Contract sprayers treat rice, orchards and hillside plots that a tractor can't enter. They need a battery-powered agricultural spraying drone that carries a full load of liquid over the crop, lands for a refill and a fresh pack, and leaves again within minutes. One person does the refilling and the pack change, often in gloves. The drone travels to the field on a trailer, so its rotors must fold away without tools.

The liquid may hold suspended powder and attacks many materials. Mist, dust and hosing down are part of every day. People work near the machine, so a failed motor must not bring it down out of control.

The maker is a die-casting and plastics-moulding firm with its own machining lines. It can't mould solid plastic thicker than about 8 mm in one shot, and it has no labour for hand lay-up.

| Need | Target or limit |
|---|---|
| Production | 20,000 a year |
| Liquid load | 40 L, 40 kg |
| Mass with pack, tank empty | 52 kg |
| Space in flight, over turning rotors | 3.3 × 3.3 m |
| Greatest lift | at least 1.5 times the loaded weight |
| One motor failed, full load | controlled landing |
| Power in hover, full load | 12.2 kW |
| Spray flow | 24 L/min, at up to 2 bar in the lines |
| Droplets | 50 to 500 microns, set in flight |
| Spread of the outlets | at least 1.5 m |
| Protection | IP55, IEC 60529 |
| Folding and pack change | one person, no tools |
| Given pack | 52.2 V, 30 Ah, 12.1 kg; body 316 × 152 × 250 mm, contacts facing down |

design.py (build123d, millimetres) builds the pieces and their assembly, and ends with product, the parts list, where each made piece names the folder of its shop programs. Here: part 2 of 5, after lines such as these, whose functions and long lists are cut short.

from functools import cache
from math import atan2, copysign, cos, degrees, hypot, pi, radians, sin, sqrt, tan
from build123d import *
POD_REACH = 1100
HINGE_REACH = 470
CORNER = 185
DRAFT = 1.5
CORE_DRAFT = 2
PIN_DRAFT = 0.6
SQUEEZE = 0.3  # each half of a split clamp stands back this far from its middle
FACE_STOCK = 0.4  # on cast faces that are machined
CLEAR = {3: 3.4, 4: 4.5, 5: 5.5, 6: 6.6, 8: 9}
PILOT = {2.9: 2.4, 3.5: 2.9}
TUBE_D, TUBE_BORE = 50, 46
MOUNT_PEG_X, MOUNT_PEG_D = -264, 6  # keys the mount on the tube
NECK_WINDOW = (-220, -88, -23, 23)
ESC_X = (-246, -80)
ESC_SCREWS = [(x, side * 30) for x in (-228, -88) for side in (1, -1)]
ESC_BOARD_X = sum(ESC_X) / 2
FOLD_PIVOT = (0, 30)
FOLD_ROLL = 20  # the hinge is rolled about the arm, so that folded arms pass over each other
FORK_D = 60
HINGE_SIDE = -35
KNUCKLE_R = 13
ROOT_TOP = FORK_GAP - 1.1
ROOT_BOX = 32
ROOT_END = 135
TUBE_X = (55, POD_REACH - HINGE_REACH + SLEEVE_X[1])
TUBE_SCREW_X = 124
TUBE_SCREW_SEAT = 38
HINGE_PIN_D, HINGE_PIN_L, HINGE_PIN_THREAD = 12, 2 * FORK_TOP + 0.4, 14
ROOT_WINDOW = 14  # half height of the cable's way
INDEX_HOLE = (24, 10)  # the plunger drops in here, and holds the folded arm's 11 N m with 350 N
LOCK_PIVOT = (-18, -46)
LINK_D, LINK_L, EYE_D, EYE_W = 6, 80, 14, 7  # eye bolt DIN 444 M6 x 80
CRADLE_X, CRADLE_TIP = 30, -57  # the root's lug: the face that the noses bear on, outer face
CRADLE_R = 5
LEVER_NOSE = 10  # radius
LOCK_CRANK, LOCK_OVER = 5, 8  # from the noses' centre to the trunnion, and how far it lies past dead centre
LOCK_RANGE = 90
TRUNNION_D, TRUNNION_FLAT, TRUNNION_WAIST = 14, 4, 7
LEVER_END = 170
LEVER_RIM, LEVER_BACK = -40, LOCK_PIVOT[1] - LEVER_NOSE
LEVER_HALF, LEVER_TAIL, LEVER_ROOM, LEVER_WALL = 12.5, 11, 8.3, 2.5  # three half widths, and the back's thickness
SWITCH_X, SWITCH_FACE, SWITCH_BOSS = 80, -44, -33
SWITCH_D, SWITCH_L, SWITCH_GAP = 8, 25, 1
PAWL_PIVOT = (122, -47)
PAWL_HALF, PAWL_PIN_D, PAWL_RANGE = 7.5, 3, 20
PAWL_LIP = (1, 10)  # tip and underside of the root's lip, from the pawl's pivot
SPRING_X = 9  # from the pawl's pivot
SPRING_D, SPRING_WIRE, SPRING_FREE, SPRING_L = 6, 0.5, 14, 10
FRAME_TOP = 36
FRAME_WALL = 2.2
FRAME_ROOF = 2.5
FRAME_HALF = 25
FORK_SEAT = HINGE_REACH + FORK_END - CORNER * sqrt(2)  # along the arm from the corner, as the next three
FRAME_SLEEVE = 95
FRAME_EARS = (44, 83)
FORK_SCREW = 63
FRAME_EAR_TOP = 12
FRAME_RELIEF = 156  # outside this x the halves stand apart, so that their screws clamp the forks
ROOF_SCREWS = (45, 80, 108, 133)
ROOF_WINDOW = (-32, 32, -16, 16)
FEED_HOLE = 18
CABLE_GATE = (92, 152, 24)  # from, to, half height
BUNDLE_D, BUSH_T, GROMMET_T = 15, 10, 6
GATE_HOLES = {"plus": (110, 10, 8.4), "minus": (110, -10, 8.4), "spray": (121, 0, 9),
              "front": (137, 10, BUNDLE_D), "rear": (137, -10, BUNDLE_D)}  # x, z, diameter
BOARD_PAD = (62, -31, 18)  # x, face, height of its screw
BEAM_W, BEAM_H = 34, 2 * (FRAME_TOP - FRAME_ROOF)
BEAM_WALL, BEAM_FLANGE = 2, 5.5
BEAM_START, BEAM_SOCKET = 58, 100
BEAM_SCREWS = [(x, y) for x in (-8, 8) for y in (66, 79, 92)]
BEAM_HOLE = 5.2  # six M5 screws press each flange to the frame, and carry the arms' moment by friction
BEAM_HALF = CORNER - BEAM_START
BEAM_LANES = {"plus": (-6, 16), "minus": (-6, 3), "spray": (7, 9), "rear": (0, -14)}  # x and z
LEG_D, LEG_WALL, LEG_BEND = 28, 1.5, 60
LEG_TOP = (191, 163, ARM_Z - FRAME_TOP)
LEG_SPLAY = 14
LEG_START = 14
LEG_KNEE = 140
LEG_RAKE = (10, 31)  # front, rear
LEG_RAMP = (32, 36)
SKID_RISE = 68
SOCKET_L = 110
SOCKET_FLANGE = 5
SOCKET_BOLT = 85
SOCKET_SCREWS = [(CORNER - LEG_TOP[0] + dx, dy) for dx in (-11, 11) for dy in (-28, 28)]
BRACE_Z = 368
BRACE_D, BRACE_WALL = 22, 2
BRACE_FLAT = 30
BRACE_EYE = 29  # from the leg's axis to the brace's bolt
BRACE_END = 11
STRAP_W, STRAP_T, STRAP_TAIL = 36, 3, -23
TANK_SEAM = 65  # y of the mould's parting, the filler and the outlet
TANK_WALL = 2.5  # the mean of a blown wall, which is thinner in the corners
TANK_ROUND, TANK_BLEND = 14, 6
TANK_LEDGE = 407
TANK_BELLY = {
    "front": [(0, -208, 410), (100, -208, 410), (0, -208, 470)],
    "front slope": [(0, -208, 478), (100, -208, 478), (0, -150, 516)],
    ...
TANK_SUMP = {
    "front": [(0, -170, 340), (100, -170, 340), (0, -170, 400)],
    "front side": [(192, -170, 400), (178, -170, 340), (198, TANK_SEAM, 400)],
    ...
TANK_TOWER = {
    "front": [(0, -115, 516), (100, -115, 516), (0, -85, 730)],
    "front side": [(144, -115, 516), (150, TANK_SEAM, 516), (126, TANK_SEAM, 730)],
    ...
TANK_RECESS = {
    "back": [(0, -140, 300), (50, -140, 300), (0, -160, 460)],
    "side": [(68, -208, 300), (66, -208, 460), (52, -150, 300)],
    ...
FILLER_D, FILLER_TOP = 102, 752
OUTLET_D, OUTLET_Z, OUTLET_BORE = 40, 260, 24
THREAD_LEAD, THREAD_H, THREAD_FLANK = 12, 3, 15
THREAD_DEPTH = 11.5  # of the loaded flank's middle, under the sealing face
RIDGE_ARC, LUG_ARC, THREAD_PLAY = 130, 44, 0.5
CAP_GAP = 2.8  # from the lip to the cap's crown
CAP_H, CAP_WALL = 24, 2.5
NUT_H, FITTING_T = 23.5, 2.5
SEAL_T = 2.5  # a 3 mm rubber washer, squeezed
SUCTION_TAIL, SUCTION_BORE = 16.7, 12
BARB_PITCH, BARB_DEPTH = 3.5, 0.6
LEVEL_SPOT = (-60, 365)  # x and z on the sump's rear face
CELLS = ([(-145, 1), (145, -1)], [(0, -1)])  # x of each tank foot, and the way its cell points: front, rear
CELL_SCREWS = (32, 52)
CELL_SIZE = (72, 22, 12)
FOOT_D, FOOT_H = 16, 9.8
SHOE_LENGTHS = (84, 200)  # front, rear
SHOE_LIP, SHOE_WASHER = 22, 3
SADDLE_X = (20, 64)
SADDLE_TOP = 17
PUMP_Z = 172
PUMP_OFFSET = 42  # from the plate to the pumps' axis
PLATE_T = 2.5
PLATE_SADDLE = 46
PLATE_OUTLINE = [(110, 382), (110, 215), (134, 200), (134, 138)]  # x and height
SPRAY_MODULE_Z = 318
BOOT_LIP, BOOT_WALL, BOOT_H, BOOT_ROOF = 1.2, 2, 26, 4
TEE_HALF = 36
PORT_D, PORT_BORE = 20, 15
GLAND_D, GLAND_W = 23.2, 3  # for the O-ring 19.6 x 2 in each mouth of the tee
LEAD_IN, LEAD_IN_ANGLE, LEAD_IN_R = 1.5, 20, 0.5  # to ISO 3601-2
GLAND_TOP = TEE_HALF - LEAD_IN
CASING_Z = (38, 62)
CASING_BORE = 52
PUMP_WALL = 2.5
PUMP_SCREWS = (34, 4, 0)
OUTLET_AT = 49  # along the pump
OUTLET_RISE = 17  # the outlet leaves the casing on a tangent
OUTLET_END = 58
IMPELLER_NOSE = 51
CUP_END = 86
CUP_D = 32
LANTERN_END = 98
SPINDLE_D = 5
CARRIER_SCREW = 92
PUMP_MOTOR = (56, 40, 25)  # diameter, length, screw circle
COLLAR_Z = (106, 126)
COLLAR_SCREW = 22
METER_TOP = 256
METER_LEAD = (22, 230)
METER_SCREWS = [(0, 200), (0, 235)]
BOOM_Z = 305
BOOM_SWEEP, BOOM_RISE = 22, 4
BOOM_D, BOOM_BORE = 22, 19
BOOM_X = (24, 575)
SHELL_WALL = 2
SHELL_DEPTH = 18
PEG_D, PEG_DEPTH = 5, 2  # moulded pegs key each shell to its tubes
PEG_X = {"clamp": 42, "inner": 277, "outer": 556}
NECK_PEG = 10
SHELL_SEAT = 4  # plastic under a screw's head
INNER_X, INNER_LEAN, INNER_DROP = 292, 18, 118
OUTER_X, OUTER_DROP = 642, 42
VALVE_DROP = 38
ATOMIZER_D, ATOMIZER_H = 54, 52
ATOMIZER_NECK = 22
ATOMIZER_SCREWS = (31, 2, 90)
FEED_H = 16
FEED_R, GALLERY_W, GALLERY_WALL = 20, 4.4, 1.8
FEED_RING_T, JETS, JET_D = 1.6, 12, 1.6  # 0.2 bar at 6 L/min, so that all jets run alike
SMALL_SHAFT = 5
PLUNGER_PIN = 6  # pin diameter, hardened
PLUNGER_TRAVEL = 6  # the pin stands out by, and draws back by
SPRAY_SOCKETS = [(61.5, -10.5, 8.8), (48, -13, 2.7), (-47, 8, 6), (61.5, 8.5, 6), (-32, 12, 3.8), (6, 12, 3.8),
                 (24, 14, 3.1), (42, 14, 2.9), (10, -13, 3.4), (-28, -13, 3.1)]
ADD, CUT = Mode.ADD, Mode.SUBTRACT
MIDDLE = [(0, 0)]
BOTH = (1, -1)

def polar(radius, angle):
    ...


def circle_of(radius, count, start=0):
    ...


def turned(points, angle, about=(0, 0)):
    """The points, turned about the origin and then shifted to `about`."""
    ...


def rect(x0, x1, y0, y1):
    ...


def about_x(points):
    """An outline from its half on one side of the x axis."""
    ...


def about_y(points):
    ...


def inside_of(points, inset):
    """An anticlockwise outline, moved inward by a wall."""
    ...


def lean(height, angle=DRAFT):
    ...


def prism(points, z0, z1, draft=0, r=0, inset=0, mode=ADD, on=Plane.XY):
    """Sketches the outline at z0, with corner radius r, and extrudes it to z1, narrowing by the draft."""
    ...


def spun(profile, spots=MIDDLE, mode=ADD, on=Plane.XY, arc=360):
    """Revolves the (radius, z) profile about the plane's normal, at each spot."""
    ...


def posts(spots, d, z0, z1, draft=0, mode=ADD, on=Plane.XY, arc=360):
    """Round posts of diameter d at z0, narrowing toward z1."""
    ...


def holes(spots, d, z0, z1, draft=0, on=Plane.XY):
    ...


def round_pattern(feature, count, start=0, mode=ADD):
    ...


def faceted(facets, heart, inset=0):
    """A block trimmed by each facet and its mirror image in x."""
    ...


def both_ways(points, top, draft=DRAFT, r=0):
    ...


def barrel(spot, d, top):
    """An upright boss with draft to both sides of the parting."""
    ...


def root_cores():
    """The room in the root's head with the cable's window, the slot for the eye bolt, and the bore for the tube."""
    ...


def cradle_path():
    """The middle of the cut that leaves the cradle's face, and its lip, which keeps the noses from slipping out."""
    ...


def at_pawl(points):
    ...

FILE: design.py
def arm_root_casting():
    face, y, (tip, lip) = CRADLE_X + FACE_STOCK, LOCK_PIVOT[1], PAWL_LIP
    rim = LEVER_RIM - PAWL_PIVOT[1] - lean(LEVER_ROOM)
    with BuildPart() as root:
        spun([(0, ROOT_BOX - 3), (26, ROOT_BOX - 3), (28, TUBE_X[0] - 4), (28.5, ROOT_END - 22), (31, ROOT_END - 19),
              (31, ROOT_END - 3), (28.5, ROOT_END), (0, ROOT_END)], on=Plane.YZ)
        both_ways(rect(-1.2, ROOT_BOX, HINGE_SIDE, FOLD_PIVOT[1]), ROOT_TOP - 0.2, r=2)
        barrel(FOLD_PIVOT, 2 * KNUCKLE_R, ROOT_TOP + FACE_STOCK)
        barrel((TUBE_SCREW_X, 0), 14, TUBE_SCREW_SEAT)
        both_ways([(6, HINGE_SIDE + 2), (face - 7, CRADLE_TIP), (face + 2, CRADLE_TIP), (face + 2, y - 6.4),
                   (face, y - 4.4), (face, HINGE_SIDE + 2)], LEVER_HALF, 1)
        # The shut lever lies on this post, and its pawl catches under the lip.
        both_ways(at_pawl([(-7, 22), (-7, rim), (tip, rim), (tip, lip), (tip - 3, lip), (tip - 3, 22)]), LEVER_TAIL)
        posts([(SWITCH_X, 0)], SWITCH_D + 6, TUBE_D / 2, -SWITCH_BOSS, on=Plane.XZ)
        add(root_cores(), mode=CUT)
        for side in BOTH:
            holes([FOLD_PIVOT], HINGE_PIN_D - 1, side * (ROOT_TOP + 1), side * (ROOT_WINDOW - 1), 1)
            prism(rect(14, ROOT_BOX - 4, 24, 27.6), side * ROOT_TOP, side * 20, DRAFT, r=1.4, mode=CUT)
            holes([(TUBE_SCREW_X, 0)], 4, side * TUBE_SCREW_SEAT, side * 28, 1)
    return root.part


def make_arm_root():
    with BuildPart() as root:
        add(arm_root_casting())
        prism(rect(-5, 0, -50, 15), -40, 40, mode=CUT)
        path = [Vector(p) for p in cradle_path()]
        with BuildSketch():
            for a, b in zip(path, path[1:]):
                SlotCenterPoint((a + b) / 2, b, 2 * CRADLE_R)
        extrude(amount=LEVER_HALF + 1, both=True, mode=CUT)
        holes([FOLD_PIVOT], HINGE_PIN_D, -40, 40)
        for side in BOTH:
            holes([FOLD_PIVOT], 2 * KNUCKLE_R + 2, side * ROOT_TOP, side * 40)
            holes([INDEX_HOLE], PLUNGER_PIN + 0.2, side * ROOT_TOP, side * (ROOT_TOP - PLUNGER_TRAVEL))
        holes([(TUBE_SCREW_X, 0)], 5, -40, 40)
        holes([(SWITCH_X, 0)], SWITCH_D, 20, -SWITCH_BOSS, on=Plane.XZ)
    return root.part


def hinge_pin_profile():
    """From the tip to the head; z = 0 is the shoulder that the nut is tightened against."""
    r, tip, head = HINGE_PIN_D / 2 - 0.02, -HINGE_PIN_THREAD, HINGE_PIN_L
    return [(3.2, tip), (4, tip + 0.8), (4, -1.5), (3.1, -1.5), (3.1, 0), (r - 0.4, 0), (r, 0.4), (r, head), (9, head),
            (9, head + 4.5), (8.5, head + 5)]


def make_hinge_pin():
    profile = hinge_pin_profile()
    top = profile[-1][1]
    with BuildPart() as pin:
        spun([(0, profile[0][1]), *profile, (0, top)])
        prism(circle_of(3 / cos(pi / 6), 6), top, top - 4, mode=CUT)
    return pin.part


def make_arm_switch():
    """Its face, z = 0, senses the lever, which comes so near only when the arm is locked"""
    with BuildPart() as switch:
        posts(MIDDLE, SWITCH_D, 0, -SWITCH_L)
        chamfer(switch.edges().filter_by(GeomType.CIRCLE), 0.6)
    return switch.part


def make_arm_tube():
    with BuildPart() as tube:
        spun(rect(TUBE_BORE / 2, TUBE_D / 2, *TUBE_X), on=Plane.YZ)
        holes([(TUBE_SCREW_X, 0)], 5.2, -30, 30)
        holes([(SWITCH_X, 0)], SWITCH_D + 0.5, 0, 30, on=Plane.XZ)
        for side in BOTH:  # one pair of these stands upright, whichever way the hinge is rolled
            holes([(POD_REACH - HINGE_REACH + MOUNT_PEG_X, 0)], MOUNT_PEG_D + 0.1, -30, 30,
                  on=Plane.XY.rotated((side * FOLD_ROLL, 0, 0)))
    return tube.part


def nose_spot():
    return CRADLE_X + LEVER_NOSE, LOCK_PIVOT[1]


def trunnion_spot():
    return turned([(LOCK_CRANK, 0)], LOCK_OVER, nose_spot())[0]


def link_line():
    """The eye bolt's angle, and how far along it the trunnion lies."""
    x, y = (b - a for a, b in zip(LOCK_PIVOT, trunnion_spot()))
    return degrees(atan2(y, x)), hypot(x, y)


def lever_back(inset=0):
    return [(LEVER_END - 30, LEVER_BACK + inset), (LEVER_END + 1, LEVER_BACK + 7 + inset)]


@cache
def lever_room():
    """The channel. The front edge of its back stops the open lever on the eye bolt."""
    (x, y), (c, s) = trunnion_spot(), polar(1, LOCK_RANGE + link_line()[0])
    edge, mouth = x + (LINK_D / 2 + (LEVER_BACK - y) * c) / s, LEVER_BACK + 2 * LEVER_NOSE + 1
    with BuildPart() as room:
        prism(rect(CRADLE_X - 3, LEVER_END - LEVER_WALL, -LEVER_ROOM, LEVER_ROOM), -mouth, -LEVER_BACK, 1, r=2,
              on=Plane.XZ)
        prism([(0, mouth), (0, LEVER_BACK), (edge, LEVER_BACK), (edge + 0.5, LEVER_BACK + LEVER_WALL),
               *lever_back(LEVER_WALL), (LEVER_END + 1, mouth)], -20, 20, mode=Mode.INTERSECT)
        prism(rect(PAWL_PIVOT[0] - 22.4, PAWL_PIVOT[0] - 10, -PAWL_HALF - 0.3, PAWL_HALF + 0.3),
              -LEVER_BACK - LEVER_WALL, -LEVER_BACK, 1, on=Plane.XZ)  # window for the pawl's button
    return room.part


def lock_lever_casting():
    (x, y), roof = nose_spot(), -LEVER_BACK - 1
    with BuildPart() as side_view:
        prism([(x, y + LEVER_NOSE), (x, LEVER_BACK), *lever_back(), (LEVER_END + 1, LEVER_RIM), (x + 32, LEVER_RIM),
               (x + 20, y + LEVER_NOSE)], -20, 20)
        posts([(x, y)], 2 * LEVER_NOSE, -20, 20)
    with BuildPart() as lever:
        for side in BOTH:
            prism(about_x([(CRADLE_X - 5, LEVER_HALF), (x + 20, LEVER_HALF), (x + 45, LEVER_TAIL),
                           (LEVER_END, LEVER_TAIL)]), -y, side * (LEVER_NOSE + 1) - y, 1, r=4, on=Plane.XZ)
        add(side_view.part, mode=Mode.INTERSECT)
        add(lever_room(), mode=CUT)
        prism(rect(SWITCH_X - 2.5, SWITCH_X + 2.5, -9, 9), roof, SWITCH_GAP - SWITCH_FACE, 2, on=Plane.XZ)  # its target
        posts([(PAWL_PIVOT[0] + SPRING_X, 0)], SPRING_D - 1.6, roof, roof - 4.5, 5, on=Plane.XZ)  # pip for the spring
    return lever.part


def make_lock_lever():
    with BuildPart() as lever:
        add(lock_lever_casting())
        holes([trunnion_spot()], TRUNNION_D, -20, 20)
        holes([PAWL_PIVOT], PAWL_PIN_D, -20, 20)
    return lever.part


def trunnion_profile():
    r = TRUNNION_D / 2 - 0.03
    return [(r - 0.5, LEVER_HALF), (r, LEVER_HALF - 0.5), (r, -LEVER_HALF)]


def make_trunnion():
    """Turns in the lever; the eye bolt passes through its flats, along x."""
    with BuildPart() as trunnion:
        spun([(0, LEVER_HALF), *trunnion_profile(), (0, -LEVER_HALF)])
        for side in BOTH:
            prism(rect(side * TRUNNION_FLAT, side * 10, -10, 10), -TRUNNION_WAIST, TRUNNION_WAIST, mode=CUT)
        holes(MIDDLE, LINK_D + 0.2, -10, 10, on=Plane.YZ)
    return trunnion.part


def make_lock_pawl():
    """Safety catch: its button is pressed before the lever can be lifted. The origin is its pivot."""
    roof, (tip, lip) = LEVER_BACK + LEVER_WALL - PAWL_PIVOT[1], PAWL_LIP
    (_, toe), seat = turned([(14, roof)], PAWL_RANGE)[0], roof + SPRING_L
    button = [(-25, -3.5), (-25, roof), (-20, roof), (-20, -10), (-11, -10), (-11, -4.5), (-4, -3.4)]
    tail = [(3, -3.4), (SPRING_X - 4.5, seat), (SPRING_X + 3.5, seat), (13, toe), *turned([(14, roof)], PAWL_RANGE),
            (15.4, 6.5)]
    barb = [(5.4, 7), (5.4, lip + 4.5), (tip + 1, lip + 4.5), (tip - 2.5, lip + 1), (tip - 2.5, lip + 0.3),
            (tip + 0.4, lip + 0.3), (tip + 0.4, 3.4)]
    belly = [(-2.5, 3.4), (-4, 0), (-14, -1.5), (-14.5, -7), (-17, -7), (-17.5, -3.2)]
    with BuildPart() as pawl:
        prism([*button, *tail, *barb, *belly], 0, PAWL_HALF, PIN_DRAFT)
        mirror(about=Plane.XY)
        holes(MIDDLE, PAWL_PIN_D + 0.2, -PAWL_HALF, PAWL_HALF)
    return pawl.part


def make_arm_hook():
    """Spur under a front arm and over a rear one. It shares two screws with the controller."""
    with BuildPart() as hook:
        prism(about_x([(-220, 35), (-242, 35), (-260, 14), (-300, 9)]), 0, 3, 2, r=3)
        prism(rect(ESC_X[0] + 1, -210, -27, 27), -1, 4, r=6, mode=CUT)
        for side in BOTH:
            rib = prism(rect(-298, -249, side * 5 - 1.5, side * 5 + 1.5), 2, 30, 1, mode=Mode.PRIVATE)
            slope = prism([(-247, 0), (-247, 14), (-296, 28), (-302, 28), (-302, 0)], -20, 20, mode=Mode.PRIVATE,
                          on=Plane.XZ)
            add(rib & slope)
        holes(ESC_SCREWS[:2], CLEAR[3], -1, 4)
    return hook.part


# ======== Centre frame


def along_arm(points):
    """From (along the arm, across it) at the right corner to the cross frame's x and y."""
    return turned(points, -45, (CORNER, 0))


def left_too(points):
    return [(side * x, y) for x, y in points for side in BOTH]


def frame_outline(socket=BEAM_SOCKET):
    (a, b), outer = along_arm([(30, -37), (30, 37)])
    beam = BEAM_W / 2 + 3.6
    return about_y([(a + b + FRAME_HALF, -FRAME_HALF), (a, b), outer,
                    (CORNER + beam, sum(outer) - CORNER - beam), (CORNER + beam, socket), (CORNER - beam, socket),
                    (CORNER - beam, FRAME_HALF + 20), (CORNER - beam - 20, FRAME_HALF)])


def frame_ears(side):
    ears = [*along_arm([(s, across * 39) for s in FRAME_EARS for across in BOTH]), (128, FRAME_HALF + 6)]
    return [(side * x, y) for x, y in ears]


def arm_plane(side):
    """Its normal runs out along the arm, and its y points up."""
    out = Vector(side, -1, 0).normalized()
    return Plane((side * CORNER, 0, 0), Vector(0, 0, 1).cross(out), out)


def leg_screws():
    return left_too([(LEG_TOP[0] + x, CORNER - LEG_TOP[1] + y) for x, y in SOCKET_SCREWS])


def roof_screws():
    return left_too([(x, 0) for x in ROOF_SCREWS])


def beam_screws():
    return left_too([(CORNER + x, y) for x, y in BEAM_SCREWS])


def fork_screws():
    return left_too(along_arm([(FORK_SCREW, 0)]))


def gate_outline():
    x0, x1, high = CABLE_GATE
    return [(x1, 0), (x1 - 5, high), (x0 + 5, high), (x0, 0)]


def make_gate_grommet():
    """Holds the cables where they leave the front cross frame"""
    with BuildPart() as grommet:
        prism(about_x(gate_outline()), 0, GROMMET_T)
        for x, z, d in GATE_HOLES.values():
            holes([(x, z)], d, 0, GROMMET_T)
    return grommet.part


def make_window_grommet():
    """Shuts the window under the rear cross frame: one hole for the spray feed, one as a drain"""
    with BuildPart() as grommet:
        prism(rect(*ROOF_WINDOW), 0, GROMMET_T, r=8)
        holes(left_too([(FEED_HOLE, 0)]), GATE_HOLES["spray"][2], 0, GROMMET_T)
    return grommet.part


@cache
def frame_skin():
    pad, face, high = BOARD_PAD
    with BuildPart() as skin:
        prism(frame_outline(), 0, FRAME_TOP, DRAFT, r=3)
        for side in BOTH:
            posts(MIDDLE, FORK_D + 6, 20, FRAME_SLEEVE, on=arm_plane(side), arc=180)
            prism(rect(side * pad - 5.5, side * pad + 5.5, face - 0.9, 2 - FRAME_HALF), 0, high + 6, DRAFT, r=1.5)
        posts(frame_ears(1) + frame_ears(-1), 16, 0, FRAME_EAR_TOP, 3)
        posts(fork_screws(), 16, 26, FRAME_TOP + 2, 3)
    return skin.part


def cross_frame_casting():
    roof = FRAME_TOP - FRAME_ROOF
    with BuildPart() as room:
        prism(frame_outline(BEAM_SOCKET + 10), 0, roof, DRAFT, r=2, inset=FRAME_WALL)
        posts(roof_screws() + leg_screws(), 11, FRAME_TOP, FRAME_TOP - 10, 3, CUT)
        for side in BOTH:
            posts(MIDDLE, FORK_D, FORK_SEAT - 1, FRAME_SLEEVE + 1, on=arm_plane(side), arc=180)
            prism([(side * x, z) for x, z in gate_outline()], 15, FRAME_HALF + 2, on=Plane.XZ)
    with BuildPart() as half:
        add(frame_skin())
        add(room.part, mode=CUT)
        for side in BOTH:
            prism(rect(side * FRAME_RELIEF, side * 320, -130, 130), 0, SQUEEZE, 20, mode=CUT)
        prism(rect(*ROOF_WINDOW), roof - 1, FRAME_TOP + 1, 5, r=8, mode=CUT)
        holes(frame_ears(1), 4.6, 0, FRAME_EAR_TOP, 1)
        holes(frame_ears(-1), CLEAR[6] + 0.4, 0, FRAME_EAR_TOP, 1)
    return half.part


def make_cross_frame_half():
    """Two of these close round two forks and both side beams."""
    pad, face, high = BOARD_PAD
    with BuildPart() as half:
        add(cross_frame_casting())
        holes(roof_screws() + leg_screws(), 5, FRAME_TOP - 11, FRAME_TOP)
        holes(fork_screws(), 6, 25, FRAME_TOP + 2)
        holes(beam_screws(), BEAM_HOLE, 30, FRAME_TOP)
        prism(rect(*ROOF_WINDOW), 30, FRAME_TOP, r=8, mode=CUT)
        holes(frame_ears(1), 6, 0, FRAME_EAR_TOP)
        prism(rect(-80, 80, face - 3, face), 0, FRAME_TOP, mode=CUT)
        holes(left_too([(pad, high)]), 4, 15, -face, on=Plane.XZ)
    return half.part


def beam_section():
    w, h = BEAM_W / 2, BEAM_H / 2
    return rect(-w, w, -h, h), rect(BEAM_WALL - w, w - BEAM_WALL, BEAM_FLANGE - h, h - BEAM_FLANGE)


def beam_taps():
    return [(x, side * (CORNER - y)) for side in BOTH for x, y in BEAM_SCREWS]


def make_side_beam():
    outside, inside = beam_section()
    with BuildPart() as beam:
        prism(outside, -BEAM_HALF, BEAM_HALF, r=2, on=Plane.XZ)
        prism(inside, -BEAM_HALF, BEAM_HALF, r=2, mode=CUT, on=Plane.XZ)
        holes(beam_taps(), 5, -BEAM_H, BEAM_H)
    return beam.part


def make_beam_spacer():
    """Keeps the cables apart in a side beam"""
    with BuildPart() as spacer:
        prism(beam_section()[1], 0, BUSH_T, inset=-0.3)
        for name, spot in BEAM_LANES.items():
            holes([spot], GATE_HOLES[name][2], 0, BUSH_T)
    return spacer.part


# ======== Landing gear


def socket_plane():
    """Its normal runs down the leg, which splays toward +x."""
    return Plane.XY.rotated((0, 180 - LEG_SPLAY, 0))


def leg_socket_casting():
    """z = 0 lies against the frame."""
    leg = socket_plane()
    with BuildPart() as socket:
        prism(rect(-19, 24, -36, 36), -12, 14, 2, r=6, on=leg)
        split(bisect_by=Plane.XY.offset(-SOCKET_FLANGE))
        posts(MIDDLE, LEG_D + 9, -8, SOCKET_L, 0.7, on=leg)
        web = prism(rect(5, 9.5, -35, 35), -8, 60, 1, mode=Mode.PRIVATE, on=leg)
        slope = prism(about_y([(36, -9), (13, 52)]), -12, 12, mode=Mode.PRIVATE,
                      on=Plane(leg.origin, leg.y_dir, leg.x_dir))
        add(web & slope)
        split(bisect_by=Plane.XY, keep=Keep.BOTTOM)
        holes(MIDDLE, LEG_D - 0.4, SOCKET_L, LEG_START, 0.7, on=leg)
        holes(MIDDLE, LEG_D - 4, LEG_START, -12, 2, on=leg)
    return socket.part


def make_leg_socket():
    leg = socket_plane()
    with BuildPart() as socket:
        add(leg_socket_casting())
        holes(MIDDLE, LEG_D + 0.2, LEG_START, SOCKET_L, on=leg)
        holes(SOCKET_SCREWS, CLEAR[5], -SOCKET_FLANGE, 0)
        across = Plane(leg.offset(SOCKET_BOLT).origin, leg.y_dir, leg.x_dir)
        holes(MIDDLE, CLEAR[5], -25, 25, on=across)
        for side in BOTH:
            holes(MIDDLE, 11, side * 16.5, side * 25, on=across)
    return socket.part


def hoop_depth(z):
    """How far down the hoop's plane a height lies."""
    return (LEG_TOP[2] - z) / cos(radians(LEG_SPLAY))


def leg_point(end, z):
    """On the axis of the front (0) or rear (1) leg, in the hoop's plane."""
    depth = hoop_depth(z)
    return (2 * end - 1) * (LEG_TOP[1] + lean(depth - LEG_KNEE, LEG_RAKE[end])), -depth


def hoop_corners():
    """Corners of the centre line, from the front socket to the rear one."""
    sole = hoop_depth(LEG_D / 2)
    legs = []
    for way, rake, ramp in zip((-1, 1), LEG_RAKE, LEG_RAMP):
        centre = LEG_TOP[1] + lean(sole - LEG_BEND - LEG_KNEE, rake) - LEG_BEND / cos(radians(rake))
        turn = 90 + rake + ramp
        out, down = polar(LEG_BEND / cos(radians(turn / 2)), turn / 2 - rake)
        foot = (centre + out, sole - LEG_BEND + down)
        skid = (foot[0] - (foot[1] - sole + SKID_RISE) / tan(radians(ramp)), sole - SKID_RISE)
        legs.append([(way * x, -y) for x, y in [(LEG_TOP[1], LEG_START), (LEG_TOP[1], LEG_KNEE), foot, skid]])
    return legs[0] + legs[1][::-1]


def hoop_peg_planes():
    """The boom clamp as the hoop sees it, on either side of the machine."""
    return [Plane(hoop_place(side).location.inverse() * boom_clamp_plane(side).location) for side in BOTH]


def make_landing_hoop():
    corners = hoop_corners()
    with BuildPart() as hoop:
        with BuildLine() as path:
            FilletPolyline(*corners, radius=LEG_BEND)
        with BuildSketch(Plane(corners[0], (1, 0, 0), (0, -1, 0))):
            Circle(LEG_D / 2)
            Circle(LEG_D / 2 - LEG_WALL, mode=CUT)
        sweep(path=path.wire())
        holes(left_too([(LEG_TOP[1], -SOCKET_BOLT)]), CLEAR[5], -LEG_D, LEG_D)
        for plane in hoop_peg_planes():
            holes(MIDDLE, PEG_D, 0, -LEG_D, on=plane)
    return hoop.part


def hoop_place(side):
    up = Vector(-side * sin(radians(LEG_SPLAY)), 0, cos(radians(LEG_SPLAY)))
    return Plane((side * LEG_TOP[0], 0, LEG_TOP[2]), (0, 1, 0), Vector(0, 1, 0).cross(up))


def leg_axis(side, end, z):
    """A point of a leg in the machine, and the way up the leg."""
    low, high = (hoop_place(side).from_local_coords(leg_point(end, h)) for h in (z, z + 10))
    return low, (high - low).normalized()


def strap_plane(side, end):
    """On a leg at its brace: z up the leg, x toward the brace."""
    at, up = leg_axis(side, end, BRACE_Z)
    inward = (Vector(-side, 0, 0) - up * up.dot(Vector(-side, 0, 0))).normalized()
    return Plane(at - up * (BRACE_EYE * inward.Z / up.Z), inward, up)


def brace_eye(end):
    return strap_plane(1, end).from_local_coords((BRACE_EYE, 0, 0))


def brace_twist(end):
    """The angle by which a brace's flats lean with its legs."""
    up = strap_plane(1, end).z_dir
    return degrees(atan2(-up.Y, up.Z))


def brace_holes(end):
    """Upright holes for the load cells, and level ones for the pump plate."""
    upright = [x + way * s for x, way in CELLS[end] for s in CELL_SCREWS]
    return upright, [side * (PLATE_SADDLE + s) for side in BOTH for s in CELL_SCREWS] if end else []


def make_brace(end):
    """Along x, with both ends pressed flat."""
    half = brace_eye(end).X + BRACE_END
    wide = pi * (BRACE_D - BRACE_WALL) / 2 + BRACE_WALL
    neck = half - BRACE_FLAT - 1.2 * BRACE_D
    leaning = Plane.YZ.rotated((brace_twist(end), 0, 0))
    upright, level = brace_holes(end)
    with BuildPart() as brace:
        spun(rect(BRACE_D / 2 - BRACE_WALL, BRACE_D / 2, -neck, neck), on=leaning)
        for side in BOTH:
            for wall, mode in ((0, ADD), (BRACE_WALL, CUT)):
                with BuildSketch(leaning.offset(side * neck)):
                    SlotOverall(BRACE_D - 2 * wall + 0.02, BRACE_D - 2 * wall - 0.02, rotation=90)
                with BuildSketch(leaning.offset(side * (half - BRACE_FLAT))):
                    SlotOverall(wide - 2 * wall, max(2 * (BRACE_WALL - wall), 0.1), rotation=90)
                loft(mode=mode)
            with BuildSketch(leaning.offset(side * (half - BRACE_FLAT))):
                SlotOverall(wide, 2 * BRACE_WALL, rotation=90)
            extrude(amount=side * BRACE_FLAT)
        holes(left_too([(half - BRACE_END, 0)]), CLEAR[5], -9, 9, on=Plane.XZ.rotated((brace_twist(end), 0, 0)))
        holes([(x, 0) for x in upright], CLEAR[5], -BRACE_D, BRACE_D)
        if level:
            holes([(x, 0) for x in level], CLEAR[5], -BRACE_D, BRACE_D, on=Plane.XZ)
    return brace.part


def strap_section():
    with BuildSketch() as section:
        Circle(LEG_D / 2 + STRAP_T)
        Polygon(*rect(STRAP_TAIL - 7, BRACE_EYE + 7, BRACE_WALL, BRACE_WALL + STRAP_T), align=None)
        Polygon(*rect(-50, 50, -50, BRACE_WALL), align=None, mode=CUT)
        Circle(LEG_D / 2, mode=CUT)
        fillet(section.vertices(), 0.6)
    return section.sketch


def make_brace_clamp():
    """Two of these grip a leg and the flat end of a brace."""
    with BuildPart() as clamp:
        extrude(strap_section(), amount=STRAP_W / 2, both=True)
        holes([(BRACE_EYE, 0), (STRAP_TAIL, 0)], CLEAR[5], -9, 0, on=Plane.XZ)
    return clamp.part


# ======== Tank


def pebble(facets, heart, inset):
    """A faceted body with rounded edges."""
    with BuildPart() as body:
        add(faceted(facets, heart, TANK_ROUND))
        offset(amount=TANK_ROUND - inset, kind=Kind.ARC)
    return body.part


def thread_starts(section, arc):
    """Both starts of a neck thread; the (radius, z) section is that in the middle of each."""
    rise = THREAD_LEAD * arc / 360
    with BuildPart() as start:
        with BuildLine() as path:
            Helix(THREAD_LEAD, rise, section[0][0], (0, 0, section[0][1] - rise / 2))
        with BuildSketch(Plane.XZ):
            Polygon(*[(r, z - rise / 2) for r, z in section], align=None)
        sweep(path=path.wire(), is_frenet=True)
    return [start.part.rotate(Axis.Z, middle - arc / 2) for middle in (90, 270)]


def flank_point(d, out):
    """On the loaded flank, that far outside a neck of diameter d."""
    return d / 2 + out, lean(out, THREAD_FLANK) - THREAD_DEPTH


def neck_ridges(d, inset):
    """The sealing face is z = 0. Inside the neck the wall only dips into the thread."""
    r, z = d / 2 - inset, -THREAD_DEPTH
    if inset:
        return thread_starts([(r - 0.3, z), (r + 0.6, z + 1.8), (r - 0.3, z + 3.6)], RIDGE_ARC)
    return thread_starts([flank_point(d, -0.5), flank_point(d, THREAD_H), (r + THREAD_H, z + 2.4), (r - 0.5, z + 3.8)],
                         RIDGE_ARC)


def neck_places():
    return {FILLER_D: Pos(0, TANK_SEAM, FILLER_TOP), OUTLET_D: Pos(0, TANK_SEAM, OUTLET_Z) * Rot(180, 0, 0)}


@cache
def tank_body(inset=0):
    with BuildPart() as body:
        add(pebble(TANK_BELLY, (0, 0, 460), inset))
        for facets, heart in ((TANK_SUMP, (0, 0, 380)), (TANK_TOWER, (0, 0, 600))):
            add(pebble(facets, heart, inset))
            fillet(body.edges(Select.NEW), TANK_BLEND + inset)
        add(pebble(TANK_RECESS, (0, -200, 380), -inset), mode=CUT)
        fillet(body.edges(Select.NEW), TANK_BLEND - inset)
        posts([(0, TANK_SEAM)], FILLER_D - 2 * inset, 700, FILLER_TOP + inset)
        fillet(body.edges(Select.NEW), 4 + inset)
        posts([(0, TANK_SEAM)], OUTLET_D - 2 * inset, OUTLET_Z + inset, 310)
        fillet(body.edges(Select.NEW), 4 + inset)
        fillet(body.edges().sort_by(Axis.Z)[0], TANK_BLEND - inset)
        for d, place in neck_places().items():
            add([place * ridge for ridge in neck_ridges(d, inset)])
    return body.part

def make_tank():
    with BuildPart() as tank:
        add(tank_body())
        add(tank_body(TANK_WALL), mode=CUT)
        holes([(0, TANK_SEAM)], OUTLET_BORE, OUTLET_Z - 1, OUTLET_Z + 5)
        holes([LEVEL_SPOT], 12, -210, -190, on=Plane.XZ)
    return tank.part


def lug_windows(d, gap):
    """The steel that reaches through a cap's crown to form its two lugs."""
    inner, low = d / 2 + THREAD_PLAY, -gap - THREAD_DEPTH - 1
    with BuildPart() as windows:
        spun([(inner, low), (inner + THREAD_H + 0.2, low), (inner + THREAD_H + 0.4, CAP_WALL), (inner - 0.2, CAP_WALL)])
        prism(about_y([(0, 0), polar(d, 90 - LUG_ARC / 2)]), CAP_WALL, low, 1, inset=-lean(CAP_WALL - low, 1),
              mode=Mode.INTERSECT)
        mirror(about=Plane.XZ)
    return windows.part


def make_cap(d, gap, height, hole, grips):
    """For a neck of diameter d, whose sealing face lies by the gap under the crown's underside, z = 0."""
    bore, rim, z = d / 2 + THREAD_H + THREAD_PLAY, CAP_WALL - height, -THREAD_DEPTH
    r = bore + CAP_WALL
    lugs = thread_starts([flank_point(d, THREAD_PLAY + 0.1), (d / 2 + THREAD_PLAY + 0.1, z - 2.2), (bore + 1, z - 3.2),
                          flank_point(d, bore + 1 - d / 2)], LUG_ARC - 1)
    with BuildPart() as cap:
        spun([(hole / 2, 0), (bore, 0), (bore + lean(-rim, PIN_DRAFT), rim), (r + 0.3, rim), (r, 1), (r - 1.5, CAP_WALL),
              (hole / 2, CAP_WALL)])
        round_pattern(prism(rect(r - 1, r + 4, -1.2, 1.2), rim, 0, 1, mode=Mode.PRIVATE), grips)
        add(lug_windows(d, gap), mode=CUT)
        add([Pos(0, 0, -gap) * lug for lug in lugs])
    return cap.part


def make_tank_cap():
    return make_cap(FILLER_D, CAP_GAP, CAP_H, 12, 16)


def make_sump_nut():
    """Undone by hand, it frees the strainer without twisting the hose"""
    return make_cap(OUTLET_D, SEAL_T + FITTING_T, NUT_H, 28, 8)


def make_plug(head, height, reach):
    """A unit with a barbed rubber stem that is pushed into a 12 mm hole: the cap's vent, the level switch."""
    with BuildPart() as plug:
        spun([(0, height), (head / 2 - 1, height), (head / 2, height - 1), (head / 2, 0), (6.7, 0), (6.7, -TANK_WALL),
              (7.4, -TANK_WALL), (5.5, -6), (5, -reach), (0, -reach)])
    return plug.part


def barbs(d, tip, way=1):
    """The (radius, z) outline of a hose tail's three barbs, toward its tip."""
    r = d / 2
    return [p for k in (3, 2, 1) for p in ((r, tip - way * (k * BARB_PITCH - 0.1)), (r, tip - way * (k * BARB_PITCH - 0.8)),
                                           (r - BARB_DEPTH, tip - way * (k - 1) * BARB_PITCH))]


def sump_core():
    with BuildPart() as core:
        spun([(0, 0), (OUTLET_BORE / 2 - 2, 0), (SUCTION_BORE / 2 + 0.2, -2.5), (SUCTION_BORE / 2, -16.3), (0, -16.3)])
    return core.part


def make_sump_fitting():
    """Hose tail under the sump nut."""
    with BuildPart() as fitting:
        spun([(0, 0), (OUTLET_D / 2, 0), (OUTLET_D / 2, 0.25 - FITTING_T), (13.8, -FITTING_T), (13.7, -4),
              (SUCTION_TAIL / 2, -4.2), *barbs(SUCTION_TAIL, -16, -1), (0, -16.3)])
        add(sump_core(), mode=CUT)
    return fitting.part


def make_strainer():
    """Basket in a rubber rim, which also seals the outlet. The gauze over its windows is not drawn"""
    r = OUTLET_BORE / 2 + 0.2
    with BuildPart() as strainer:
        spun([(r - 2, -0.4), (OUTLET_D / 2, -0.4), (OUTLET_D / 2, SEAL_T), (r, SEAL_T), (r - 1, 36), (0, 36), (0, 34),
              (r - 3, 34)])
        round_pattern(prism(rect(3, 15, -5.5, 5.5), 5, 33, mode=Mode.PRIVATE), 4, mode=CUT)
    return strainer.part


def shoe_section(end):
    """It follows the tank's ledge, corner and wall. The origin is under the foot, and y points outward."""
    foot, floor = abs(brace_eye(end).Y), BRACE_Z + SADDLE_TOP + CELL_SIZE[2] + SHOE_WASHER
    (_, y0, z0), _, (_, y1, z1) = TANK_BELLY[("front ledge", "rear ledge")[end]]
    wall = abs(TANK_BELLY[("front", "rear")[end]][0][1]) - foot
    ledge = [(y, z0 - floor + (foot + y - abs(y0)) * (z0 - z1) / abs(y0 - y1)) for y in (-20, wall)]
    with BuildSketch(Plane.YZ) as section:
        Polygon(*rect(-13, wall + 2.5, 0, TANK_LEDGE + SHOE_LIP - floor), align=None)
        fillet(section.vertices().group_by(Axis.X)[-1].sort_by(Axis.Y)[0], 8)
        with BuildSketch(mode=CUT) as tank:
            Polygon(*ledge, (wall, 60), (-20, 60), align=None)
            fillet(tank.vertices().group_by(Axis.X)[-1].sort_by(Axis.Y)[0], TANK_ROUND)
        Polygon((-11, 2), (wall - 4, 2), (wall + 0.5, 6.5), (wall, 12), (wall - 10, 5), (-11, 4.7), align=None, mode=CUT)
        fillet([v for v in section.vertices() if v.Y > SHOE_LIP + 5 or v.X < -10], 0.6)
    return section.sketch


def make_tank_shoe(end):
    """Takes the tank's weight from its upright wall to a load cell; the foot in its hole only keeps the tank down."""
    with BuildPart() as shoe:
        extrude(shoe_section(end), amount=SHOE_LENGTHS[end] / 2, both=True)
        holes(MIDDLE, FOOT_D + 0.5, 0, FOOT_H + 1)
    return shoe.part


def saddle_section():
    with BuildSketch(Plane.YZ) as section:
        Polygon(*about_y([(13, 3), (13, SADDLE_TOP)]), align=None)
        Circle(BRACE_D / 2, mode=CUT)
        fillet(section.vertices(), 0.6)
    return section.sketch


def make_saddle():
    """A pair cradles a brace against crushing, and gives it flat faces for a load cell or the pump plate."""
    with BuildPart() as saddle:
        extrude(saddle_section().moved(Pos(SADDLE_X[0], 0, 0)), amount=SADDLE_X[1] - SADDLE_X[0], dir=(1, 0, 0))
        holes([(x, 0) for x in CELL_SCREWS], CLEAR[5], 0, SADDLE_TOP)
    return saddle.part


def make_tank_foot():
    with BuildPart() as foot:
        posts(MIDDLE, FOOT_D, 0, FOOT_H)
        holes(MIDDLE, 6, 0, FOOT_H - 0.8)
    return foot.part


def make_load_cell():
    """Bending beam; the origin lies under the screw that carries the load."""
    length, wide, high = CELL_SIZE
    with BuildPart() as cell:
        prism(rect(-10, length - 10, -wide / 2, wide / 2), 0, high, r=3)
        holes(MIDDLE, CLEAR[6], 0, high)
        holes([(x, 0) for x in CELL_SCREWS], 5, 0, high)
        holes([(12, high / 2), (16, high / 2)], 7, -wide, wide, on=Plane.XZ)
    return cell.part


# ======== Pumps, all inside


def plate_y():
    return brace_eye(1).Y + SADDLE_TOP


def spray_module_spots(points):
    """From a controller housing's x and y to the pump plate's."""
    return [(x - ESC_BOARD_X, SPRAY_MODULE_Z + y) for x, y in points]


def plate_window():
    """Smaller than the gasket's, so that the boot's bead catches behind it."""
    return [(p.X, p.Y) for p in inside_of(spray_module_spots(rect(*NECK_WINDOW)), BOOT_LIP)]


def plate_holes():
    """Spots by diameter."""
    collars = left_too([(sum(COLLAR_Z) / 2, PUMP_Z + side * COLLAR_SCREW) for side in BOTH])
    return {
        CLEAR[5]: [(x, BRACE_Z) for x in brace_holes(1)[1]] + collars + METER_SCREWS,
        CLEAR[3]: spray_module_spots(ESC_SCREWS),
        CLEAR[4]: [(0, PUMP_Z)],
        10: [METER_LEAD],
        20: [(side * OUTLET_AT, PUMP_Z - side * OUTLET_RISE) for side in BOTH],
    }


def make_pump_plate():
    """Hangs from the rear brace. Its x is the machine's -x, its y the height."""
    with BuildPart() as plate:
        prism(about_y(PLATE_OUTLINE), 0, PLATE_T, r=8)
        prism(plate_window(), 0, PLATE_T, r=5, mode=CUT)
        for d, spots in plate_holes().items():
            holes(spots, d, 0, PLATE_T)
    return plate.part


def boot_outline():
    return turned(plate_window(), 0, (0, -SPRAY_MODULE_Z))


def boot_room():
    with BuildPart() as room:
        prism(boot_outline(), -PLATE_T - 2, BOOT_H - BOOT_ROOF, 1, r=3, inset=BOOT_WALL)
    return room.part


def make_plug_boot():
    """Buttons into the pump plate over the spray board's plugs, and grips each cable."""
    with BuildPart() as boot:
        prism(boot_outline(), 0, BOOT_H, 1, r=5)
        prism(boot_outline(), 0, 2, 1, r=8, inset=-3)
        prism(boot_outline(), 0, -PLATE_T, r=5.2, inset=-0.2)
        prism(boot_outline(), -PLATE_T, -PLATE_T - 2, 30, r=6, inset=0.2 - BOOT_LIP)
        add(boot_room(), mode=CUT)
        for x, y, d in SPRAY_SOCKETS:
            holes([(x, y)], d, BOOT_H - BOOT_ROOF, BOOT_H)
    return boot.part


@cache
def tee_cores():
    cores, floor = [], GLAND_TOP - GLAND_W
    mouth = GLAND_D / 2 + lean(LEAD_IN, LEAD_IN_ANGLE)
    profile = [(0, 0), (PORT_BORE / 2, 0), (PORT_BORE / 2 + 0.3, 24), (PORT_D / 2 + 0.1, 24), (PORT_D / 2 + 0.2, floor),
               (GLAND_D / 2, floor), (GLAND_D / 2, GLAND_TOP), (mouth, TEE_HALF), (mouth + 1, TEE_HALF),
               (mouth + 1, TEE_HALF + 1), (0, TEE_HALF + 1)]
    for side in BOTH:
        with BuildPart() as core:
            spun([(r, side * z) for r, z in profile])
            fillet(core.faces().filter_by(GeomType.CONE).sort_by(Axis.Z)[-1 if side > 0 else 0].edges()
                   .filter_by(GeomType.CIRCLE), LEAD_IN_R)
        cores.append(core.part)
    with BuildPart() as branch:
        posts(MIDDLE, SUCTION_BORE + 0.6, 36, 0, 0.6, on=Plane.YZ)
        add(cores, mode=CUT)
    return *cores, branch.part


def make_suction_tee():
    """Its run is z and its hose tail points to +x."""
    with BuildPart() as tee:
        spun(about_x([(0, TEE_HALF), (14, TEE_HALF), (14, 31), (12.6, 30), (12.6, 22), (10.2, 20)]))
        spun([(0, 0), (SUCTION_TAIL / 2, 0), *barbs(SUCTION_TAIL, 36), (0, 36)], on=Plane.YZ)
        posts(MIDDLE, 4.4, -9, -PUMP_OFFSET - 4, on=Plane.YZ)  # this peg keys it in the plate
        add(tee_cores(), mode=CUT)
    return tee.part


def outlet_plane():
    return Plane((0, OUTLET_RISE, OUTLET_AT), (0, 1, 0), (1, 0, 0))


@cache
def casing_cores():
    low, high = CASING_Z
    with BuildPart() as chamber:
        spun([(0, 24.5), (PORT_BORE / 2, 24.5), (PORT_BORE / 2 + 0.3, low + PUMP_WALL),
              (CASING_BORE / 2 - 0.4, low + PUMP_WALL), (CASING_BORE / 2, high - 1.6),
              (CASING_BORE / 2 + 2.6, high - 1.6), (CASING_BORE / 2 + 2.6, high), (0, high)])
    with BuildPart() as outlet:
        posts(MIDDLE, 11, OUTLET_END, 0, 0.5, on=outlet_plane())
        add(chamber.part, mode=CUT)
    return chamber.part, outlet.part


def make_pump_casing():
    low, high = CASING_Z
    r = CASING_BORE / 2 + PUMP_WALL + 1.5
    with BuildPart() as casing:
        # A step on the inlet pushes the O-ring past the tee's lead-in, and keeps it there.
        spun([(0, 24.5), (PORT_D / 2 - 0.5, 24.5), (PORT_D / 2 - 0.1, 26), (PORT_D / 2 + 0.05, GLAND_TOP),
              (GLAND_D / 2 - 0.2, GLAND_TOP), (GLAND_D / 2 - 0.15, TEE_HALF), (13, TEE_HALF),
              (13.1, low), (r - 2, low), (r - 0.3, low + 2), (r, OUTLET_AT), (r - 0.25, high), (0, high)])
        spun([(0, low + 3), (4.35, low + 3), (4.5, OUTLET_AT), (4.35, high), (0, high)], circle_of(*PUMP_SCREWS))
        posts(MIDDLE, 15, 0, OUTLET_END, on=outlet_plane())
        add(casing_cores(), mode=CUT)
        # A post on a bar across the inlet takes the impeller's thrust.
        prism(rect(-8.4, 8.4, -1.1, 1.1), 24.5, low, 1)
        posts(MIDDLE, 4.4, 24.5, IMPELLER_NOSE - 0.3, PIN_DRAFT)
        holes(circle_of(*PUMP_SCREWS), PILOT[3.5], high, low + 5, PIN_DRAFT)
    return casing.part


def eared_flange(z0, z1):
    posts(MIDDLE, CASING_BORE + 7.5, z0, z1, 1)
    posts(circle_of(*PUMP_SCREWS), 10.5, z0, z1, 1)
    holes(circle_of(*PUMP_SCREWS), 3.9, z0, z1)


def make_pump_cup():
    """Shuts the wet half; the magnets pull through its wall."""
    top, r = CASING_Z[1], CUP_D / 2
    with BuildPart() as cup:
        eared_flange(top, top + 2)
        spun([(CASING_BORE / 2 - 2, top), (CASING_BORE / 2 - 1.9, top - 3), (CASING_BORE / 2 - 0.3, top - 3),
              (CASING_BORE / 2 - 0.1, top)])
        posts(MIDDLE, CUP_D, top, CUP_END, 0.7)
        spun([(0, top), (r - 1.5, top), (r - 1.8, CUP_END - 2), (4.7, CUP_END - 2), (4.5, CUP_END - 8),
              (0, CUP_END - 8)], mode=CUT)
        holes(MIDDLE, SPINDLE_D - 0.04, top, CUP_END - 2)
    return cup.part


def impeller_moulding():
    """It turns clockwise about z, toward the outlet; the vanes trail."""
    low = CASING_Z[0] + PUMP_WALL + 0.8
    with BuildPart() as impeller:
        spun([(0, IMPELLER_NOSE), (4, IMPELLER_NOSE), (5, 53), (23, 53), (23, 55.5), (6.2, 55.5), (6, CUP_END - 8.3),
              (0, CUP_END - 8.3)])
        vane = prism([(8, -1), (15, 1.5), (21, 7), (22, 5.5), (16, -0.3), (8.5, -3)], 53, low, 1, mode=Mode.PRIVATE)
        round_pattern(vane, 6)
        holes(circle_of(10, 3, 22), 3, 55.5, 53)  # these balance the thrust
        holes(MIDDLE, SPINDLE_D - 0.2, CUP_END, 53.8, PIN_DRAFT)
    return impeller.part


def make_impeller():
    with BuildPart() as impeller:
        add(impeller_moulding())
        spun([(0, 52.2), (SPINDLE_D / 2 + 0.1, 53.8), (SPINDLE_D / 2 + 0.1, CUP_END), (0, CUP_END)], mode=CUT)
    return impeller.part


def make_inner_magnet():
    with BuildPart() as magnet:
        spun([(6.13, 64), (13.4, 64), (13.4, 77), (6.01, 77)])
    return magnet.part


def make_magnet_carrier():
    with BuildPart() as carrier:
        spun([(21, 65), (23, 65), (23, 89), (8, 89), (8, 95), (SMALL_SHAFT / 2, 95), (SMALL_SHAFT / 2, 87), (18, 87),
              (18, 78), (21, 78)])
        holes([(0, CARRIER_SCREW)], 3, 0, 9, on=Plane.YZ)
    return carrier.part


def pump_lantern_moulding():
    low = CASING_Z[1] + 2
    with BuildPart() as lantern:
        eared_flange(low, low + 3)
        posts(MIDDLE, 56, low, LANTERN_END, 1)
        holes(MIDDLE, 56 - 2 * PUMP_WALL, low, LANTERN_END - PUMP_WALL, 1)
        holes(MIDDLE, 12.2, low, LANTERN_END)
        holes(circle_of(PUMP_MOTOR[2] / 2, 2, 90), CLEAR[3], low, LANTERN_END)
    return lantern.part


def make_pump_lantern():
    """Holds the motor over the cup. A key reaches the carrier's set screw through its side."""
    with BuildPart() as lantern:
        add(pump_lantern_moulding())
        holes([(0, CARRIER_SCREW)], 5, 20, 30, on=Plane.YZ)
    return lantern.part


def make_small_motor(size):
    """Sealed brushless motor: its face is z = 0, its shaft points down."""
    d, length, circle = size
    with BuildPart() as motor:
        spun([(0, -2), (6, -2), (6, 0), (d / 2, 0), (d / 2, length - 6), (d / 2 - 2, length - 2), (d / 2 - 6, length),
              (0, length)])
        holes(MIDDLE, SMALL_SHAFT + 0.06, -2, length - 4)
        holes(MIDDLE, 16, 8, length - 10)
        holes(circle_of(circle / 2, 2, 90), 3, 0, 7)
    return motor.part


def make_small_rotor(size, reach, stud=0):
    """Its shaft has a flat, 0.5 deep, and may end in an M3 stud."""
    with BuildPart() as rotor:
        posts(MIDDLE, SMALL_SHAFT, -reach, size[1] - 4.1)
        posts(MIDDLE, 15, 8.1, size[1] - 10.1)
        prism(rect(SMALL_SHAFT / 2 - 0.5, 5, -5, 5), -reach, -3, mode=CUT)
        if stud:
            posts(MIDDLE, 3, -reach, -reach - stud)
    return rotor.part


def pump_collar_casting():
    r, half = PUMP_MOTOR[0] / 2, (COLLAR_Z[1] - COLLAR_Z[0]) / 2
    with BuildPart() as collar:
        barrel((0, 0), 2 * r + 6, half)
        both_ways(rect(-6, 6, r + 1, r + 3.5), half - 2)  # pad for the gate
        both_ways(about_x([(PUMP_OFFSET, 28), (PUMP_OFFSET - 6, 28), (PUMP_OFFSET - 6, 15), (22, 15)]), half, PIN_DRAFT,
                  1)
        both_ways(rect(-7, 7, -r - 16, -r), half, PIN_DRAFT, 1)
        for side in BOTH:
            prism(rect(r + 3.5, PUMP_OFFSET - 4, -11.5, 11.5), side * half, 0, CORE_DRAFT, r=1.5, mode=CUT)
            prism(rect(-1.7, 1.7, -r - 17, 0), side * half, 0, DRAFT, mode=CUT)
            holes(MIDDLE, 2 * (r + lean(half, PIN_DRAFT)), side * half, 0, PIN_DRAFT)
    return collar.part


def make_pump_collar():
    """Slit collar round a pump's motor; its foot lies on the plate."""
    ear = [(-PUMP_MOTOR[0] / 2 - 10, 0)]
    with BuildPart() as collar:
        add(pump_collar_casting())
        holes(left_too([(COLLAR_SCREW, 0)]), 5, PUMP_OFFSET - 7, PUMP_OFFSET, on=Plane.YZ)
        holes(ear, CLEAR[4], -8, 0, on=Plane.YZ)
        holes(ear, 4, 0, 8, on=Plane.YZ)
    return collar.part


def make_flow_meter():
    """Two upright channels, in the plate's frame: each plugs on a pump and ends in a hose tail."""
    with BuildPart() as meter:
        prism(rect(-40, 40, 188, 248), 0, 30, r=6)
        for side in BOTH:
            x, low = side * OUTLET_AT, PUMP_Z - side * OUTLET_RISE
            prism(rect(x - 13, x + 13, low - 14, METER_TOP + 13), 0, 34, r=8)
            posts([(METER_TOP, 21)], 12, x, x + side * 32, on=Plane.YZ)
            holes([(x, low)], 15.3, 0, OUTLET_END - PUMP_OFFSET - PLATE_T)
            holes([(x, low)], 10, 0, 24)
            holes([(x, 21)], 11, 6 - low, -METER_TOP - 6, on=Plane.XZ)
            holes([(METER_TOP, 21)], 6.5, x, x + side * 32, on=Plane.YZ)
        holes(METER_SCREWS, 5, 0, 12)
    return meter.part


# ======== Booms and atomizers


def boom_plane(side):
    out = Vector(side * cos(radians(BOOM_SWEEP)), sin(radians(BOOM_SWEEP)), tan(radians(BOOM_RISE))).normalized()
    return Plane(leg_axis(side, 1, BOOM_Z)[0], out, out.cross(Vector(0, 0, 1)))


def boom_clamp_plane(side):
    at, up = leg_axis(side, 1, BOOM_Z)
    out = boom_plane(side).x_dir
    return Plane(at, out, out.cross(up))


def nozzle_seats():
    """The shoulder of the inner and the outer atomizer in the boom's plane, and how far each leans outward."""
    return [(turned([(0, -INNER_DROP)], INNER_LEAN, (INNER_X, 0))[0], INNER_LEAN), ((OUTER_X, -OUTER_DROP), 0)]


@cache
def shell_plan(kind):
    """Outline, seats (start, direction, length, diameter, place of its rib), screws and cable hole of a split shell."""
    if kind == "clamp":
        leg = boom_plane(1).x_dir.get_angle(leg_axis(1, 1, BOOM_Z)[1])
        outline = [*turned([(34, -24), (34, 29), (-38, 29), (-38, -24)], leg), (85, -27), (170, -16), (170, 16),
                   (75, 27)]
        seats = [(polar(-60, leg), leg, 120, LEG_D, None), ((180, 0), 180, 180 - BOOM_X[0], BOOM_D, 145)]
        return outline, seats, [*turned([(22, 20), (-26, 20)], leg), (28, 19), (42, -19), (76, 17), (84, -17)], None
    if kind == "inner":
        stalk = lambda points: turned(points, INNER_LEAN, (INNER_X, 0))
        outline = [(INNER_X + 30, 26), (INNER_X - 30, 26), (INNER_X - 30, -20),
                   *stalk([(-27, -45), (-27, -INNER_DROP), (27, -INNER_DROP), (27, -30)]), (INNER_X + 30, -14)]
        seats = [((INNER_X - 40, 0), 0, 80, BOOM_D, None),
                 (stalk([(0, -INNER_DROP - 1)])[0], 90 + INNER_LEAN, ATOMIZER_NECK + 2, BOOM_D, ATOMIZER_NECK - 2)]
        screws = [(INNER_X, 17), (INNER_X + 4, -18), *stalk(left_too([(17.5, 10 - INNER_DROP)]))]
        return outline, seats, screws, stalk([(0, -58)])[0]
    outline = [(518, 17), (540, 27), (590, 27), (OUTER_X + 8, 6), (OUTER_X + 27, -16), (OUTER_X + 27, -OUTER_DROP),
               (OUTER_X - 27, -OUTER_DROP), (OUTER_X - 40, -27), (540, -27), (518, -17)]
    seats = [((510, 0), 0, BOOM_X[1] - 510, BOOM_D, 58),
             ((OUTER_X, -OUTER_DROP - 1), 90, ATOMIZER_NECK + 2, BOOM_D, ATOMIZER_NECK - 2)]
    screws = [(548, 17.5), (548, -17.5), (OUTER_X - 17.5, 10 - OUTER_DROP), (OUTER_X + 17.5, 10 - OUTER_DROP)]
    return outline, seats, screws, (612, 0)


def shell_pegs(kind):
    """Each peg's spot, and the diameter of the tube that it enters."""
    if kind == "clamp":
        other = (0, 0), LEG_D
    else:
        seat, angle = nozzle_seats()[kind == "outer"]
        other = turned([(0, NECK_PEG)], angle, seat)[0], BOOM_D
    return ((PEG_X[kind], 0), BOOM_D), other


@cache
def shell_skin(kind, hand):
    """Hand 1 lies above z = 0 and takes the screws' heads; hand -1 lies below and takes their threads."""
    outline, _, screws, _ = shell_plan(kind)
    with BuildPart() as skin:
        prism(outline, 0, hand * SHELL_DEPTH, 3, r=7)
        fillet(skin.faces().sort_by(Axis.Z)[-1 if hand > 0 else 0].edges(), 4)
        if hand > 0:
            holes(screws, 7.8, SHELL_DEPTH, SHELL_SEAT, 1)
    return skin.part


def make_shell(kind, hand):
    outline, seats, screws, cable = shell_plan(kind)
    roof = hand * (SHELL_DEPTH - SHELL_WALL)
    with BuildPart() as room:
        prism(outline, 0, roof, 3, r=7 - SHELL_WALL, inset=SHELL_WALL)
        fillet(room.faces().sort_by(Axis.Z)[-1 if hand > 0 else 0].edges(), 2)
        posts(screws, 11.4 if hand > 0 else 7.6, hand * SHELL_DEPTH, 0, 1, CUT)
        for start, angle, _, _, rib in seats:
            if rib:
                prism(turned(rect(rib - 1, rib + 1, -14, 14), angle, start), hand * SHELL_DEPTH, 0, 0.7, mode=CUT)
    with BuildPart() as shell:
        add(shell_skin(kind, hand))
        add(room.part, mode=CUT)
        for start, angle, length, d, _ in seats:
            taper = PIN_DRAFT if length == ATOMIZER_NECK + 2 else 0
            holes(MIDDLE, d, 0, length, taper, Plane(start, (0, 0, -hand), polar(1, angle)))
        if hand > 0:
            holes(screws, 4, 0, SHELL_SEAT, 1)
        else:
            holes(screws, PILOT[3.5], 0, roof + 0.5, PIN_DRAFT)
            for spot, d in shell_pegs(kind):
                posts([spot], PEG_D, roof, PEG_DEPTH - d / 2, 1.5)
                holes([spot], PEG_D / 2, PEG_DEPTH - d / 2, roof, 1)
        if cable:
            holes([cable], 9, roof - hand, hand * SHELL_DEPTH, 2)
        split(bisect_by=Plane((0, 0, hand * SQUEEZE), z_dir=(0, 0, hand)))
    return shell.part


def make_boom():
    """Drilled for either side."""
    with BuildPart() as boom:
        spun(rect(BOOM_BORE / 2, BOOM_D / 2, *BOOM_X), on=Plane.YZ)
        holes([(PEG_X["inner"], 0), (PEG_X["outer"], 0)], PEG_D, 0, -BOOM_D)
        for side in BOTH:
            clamp = Plane(boom_plane(side).location.inverse() * boom_clamp_plane(side).location)
            holes([(PEG_X["clamp"], 0)], PEG_D, 0, -BOOM_D, on=clamp)
    return boom.part


def make_valve(through):
    """Hangs under the boom by its own clip. The inner one passes the main on and feeds downward."""
    level = [(-VALVE_DROP, 0)]
    with BuildPart() as valve:
        posts(MIDDLE, BOOM_D + 6, -10, 10, on=Plane.YZ)
        prism(rect(-14, 14, -VALVE_DROP - 12, -12), -12, 12, r=4)
        posts([(0, -30)], 24, -24, 24)
        posts(level, 12 if through else 9, -28, 0, on=Plane.YZ)
        posts(level, 9, 0, 26, on=Plane.YZ)
        if through:
            posts(MIDDLE, 9, VALVE_DROP, VALVE_DROP + 24, on=Plane.XZ)
            holes(MIDDLE, 6, VALVE_DROP, VALVE_DROP + 24, on=Plane.XZ)
        holes(level, 6.5, -28, 26, on=Plane.YZ)
        holes(MIDDLE, BOOM_D, -15, 15, on=Plane.YZ)
        prism(rect(-11, 11, 0, 20), -1, 1, mode=CUT)
    return valve.part


def atomizer_skin():
    r, low = ATOMIZER_D / 2, -ATOMIZER_H
    with BuildPart() as skin:
        spun([(0, low), (r, low), (r - 1.2, -6), (r - 6, 0), (BOOM_D / 2, 0),
              (BOOM_D / 2 - lean(ATOMIZER_NECK, PIN_DRAFT), ATOMIZER_NECK), (0, ATOMIZER_NECK)])
        for _, y in circle_of(*ATOMIZER_SCREWS):
            prism(rect(-3.6, 3.6, y * 0.75, y * 1.12), low, low + 13, 1, r=2.5)
    return skin.part


def atomizer_housing_moulding():
    """z = 0 is the shoulder under its neck."""
    r, low = ATOMIZER_D / 2, -ATOMIZER_H
    with BuildPart() as housing:
        add(atomizer_skin())
        spun([(0, low), (r - 2, low), (r - 3.2, -6.8), (r - 7, -2), (BOOM_D / 2 - 2, -2),
              (BOOM_D / 2 - 2.4, ATOMIZER_NECK), (0, ATOMIZER_NECK)], mode=CUT)
        holes(circle_of(*ATOMIZER_SCREWS), PILOT[2.9], low, low + 11, PIN_DRAFT)
    return housing.part


def make_atomizer_housing():
    with BuildPart() as housing:
        add(atomizer_housing_moulding())
        holes([(0, NECK_PEG)], PEG_D, 0, -BOOM_D, on=Plane.XZ)
    return housing.part


def feed_plane():
    return Plane((0, 0, -FEED_H / 2), (0, 1, 0), (-1, 0, 0))


def feed_gallery():
    inner, outer, low = FEED_R - GALLERY_W / 2, FEED_R + GALLERY_W / 2, FEED_RING_T - FEED_H
    with BuildPart() as gallery:
        spun([(inner, low), (outer, low), (outer - 0.2, -2.5), (inner + 0.2, -2.5)])
    return gallery.part


def feed_core():
    with BuildPart() as core:
        posts(MIDDLE, 5.6, 44, FEED_R, 0.5, on=feed_plane())
        add(feed_gallery(), mode=CUT)
    return core.part
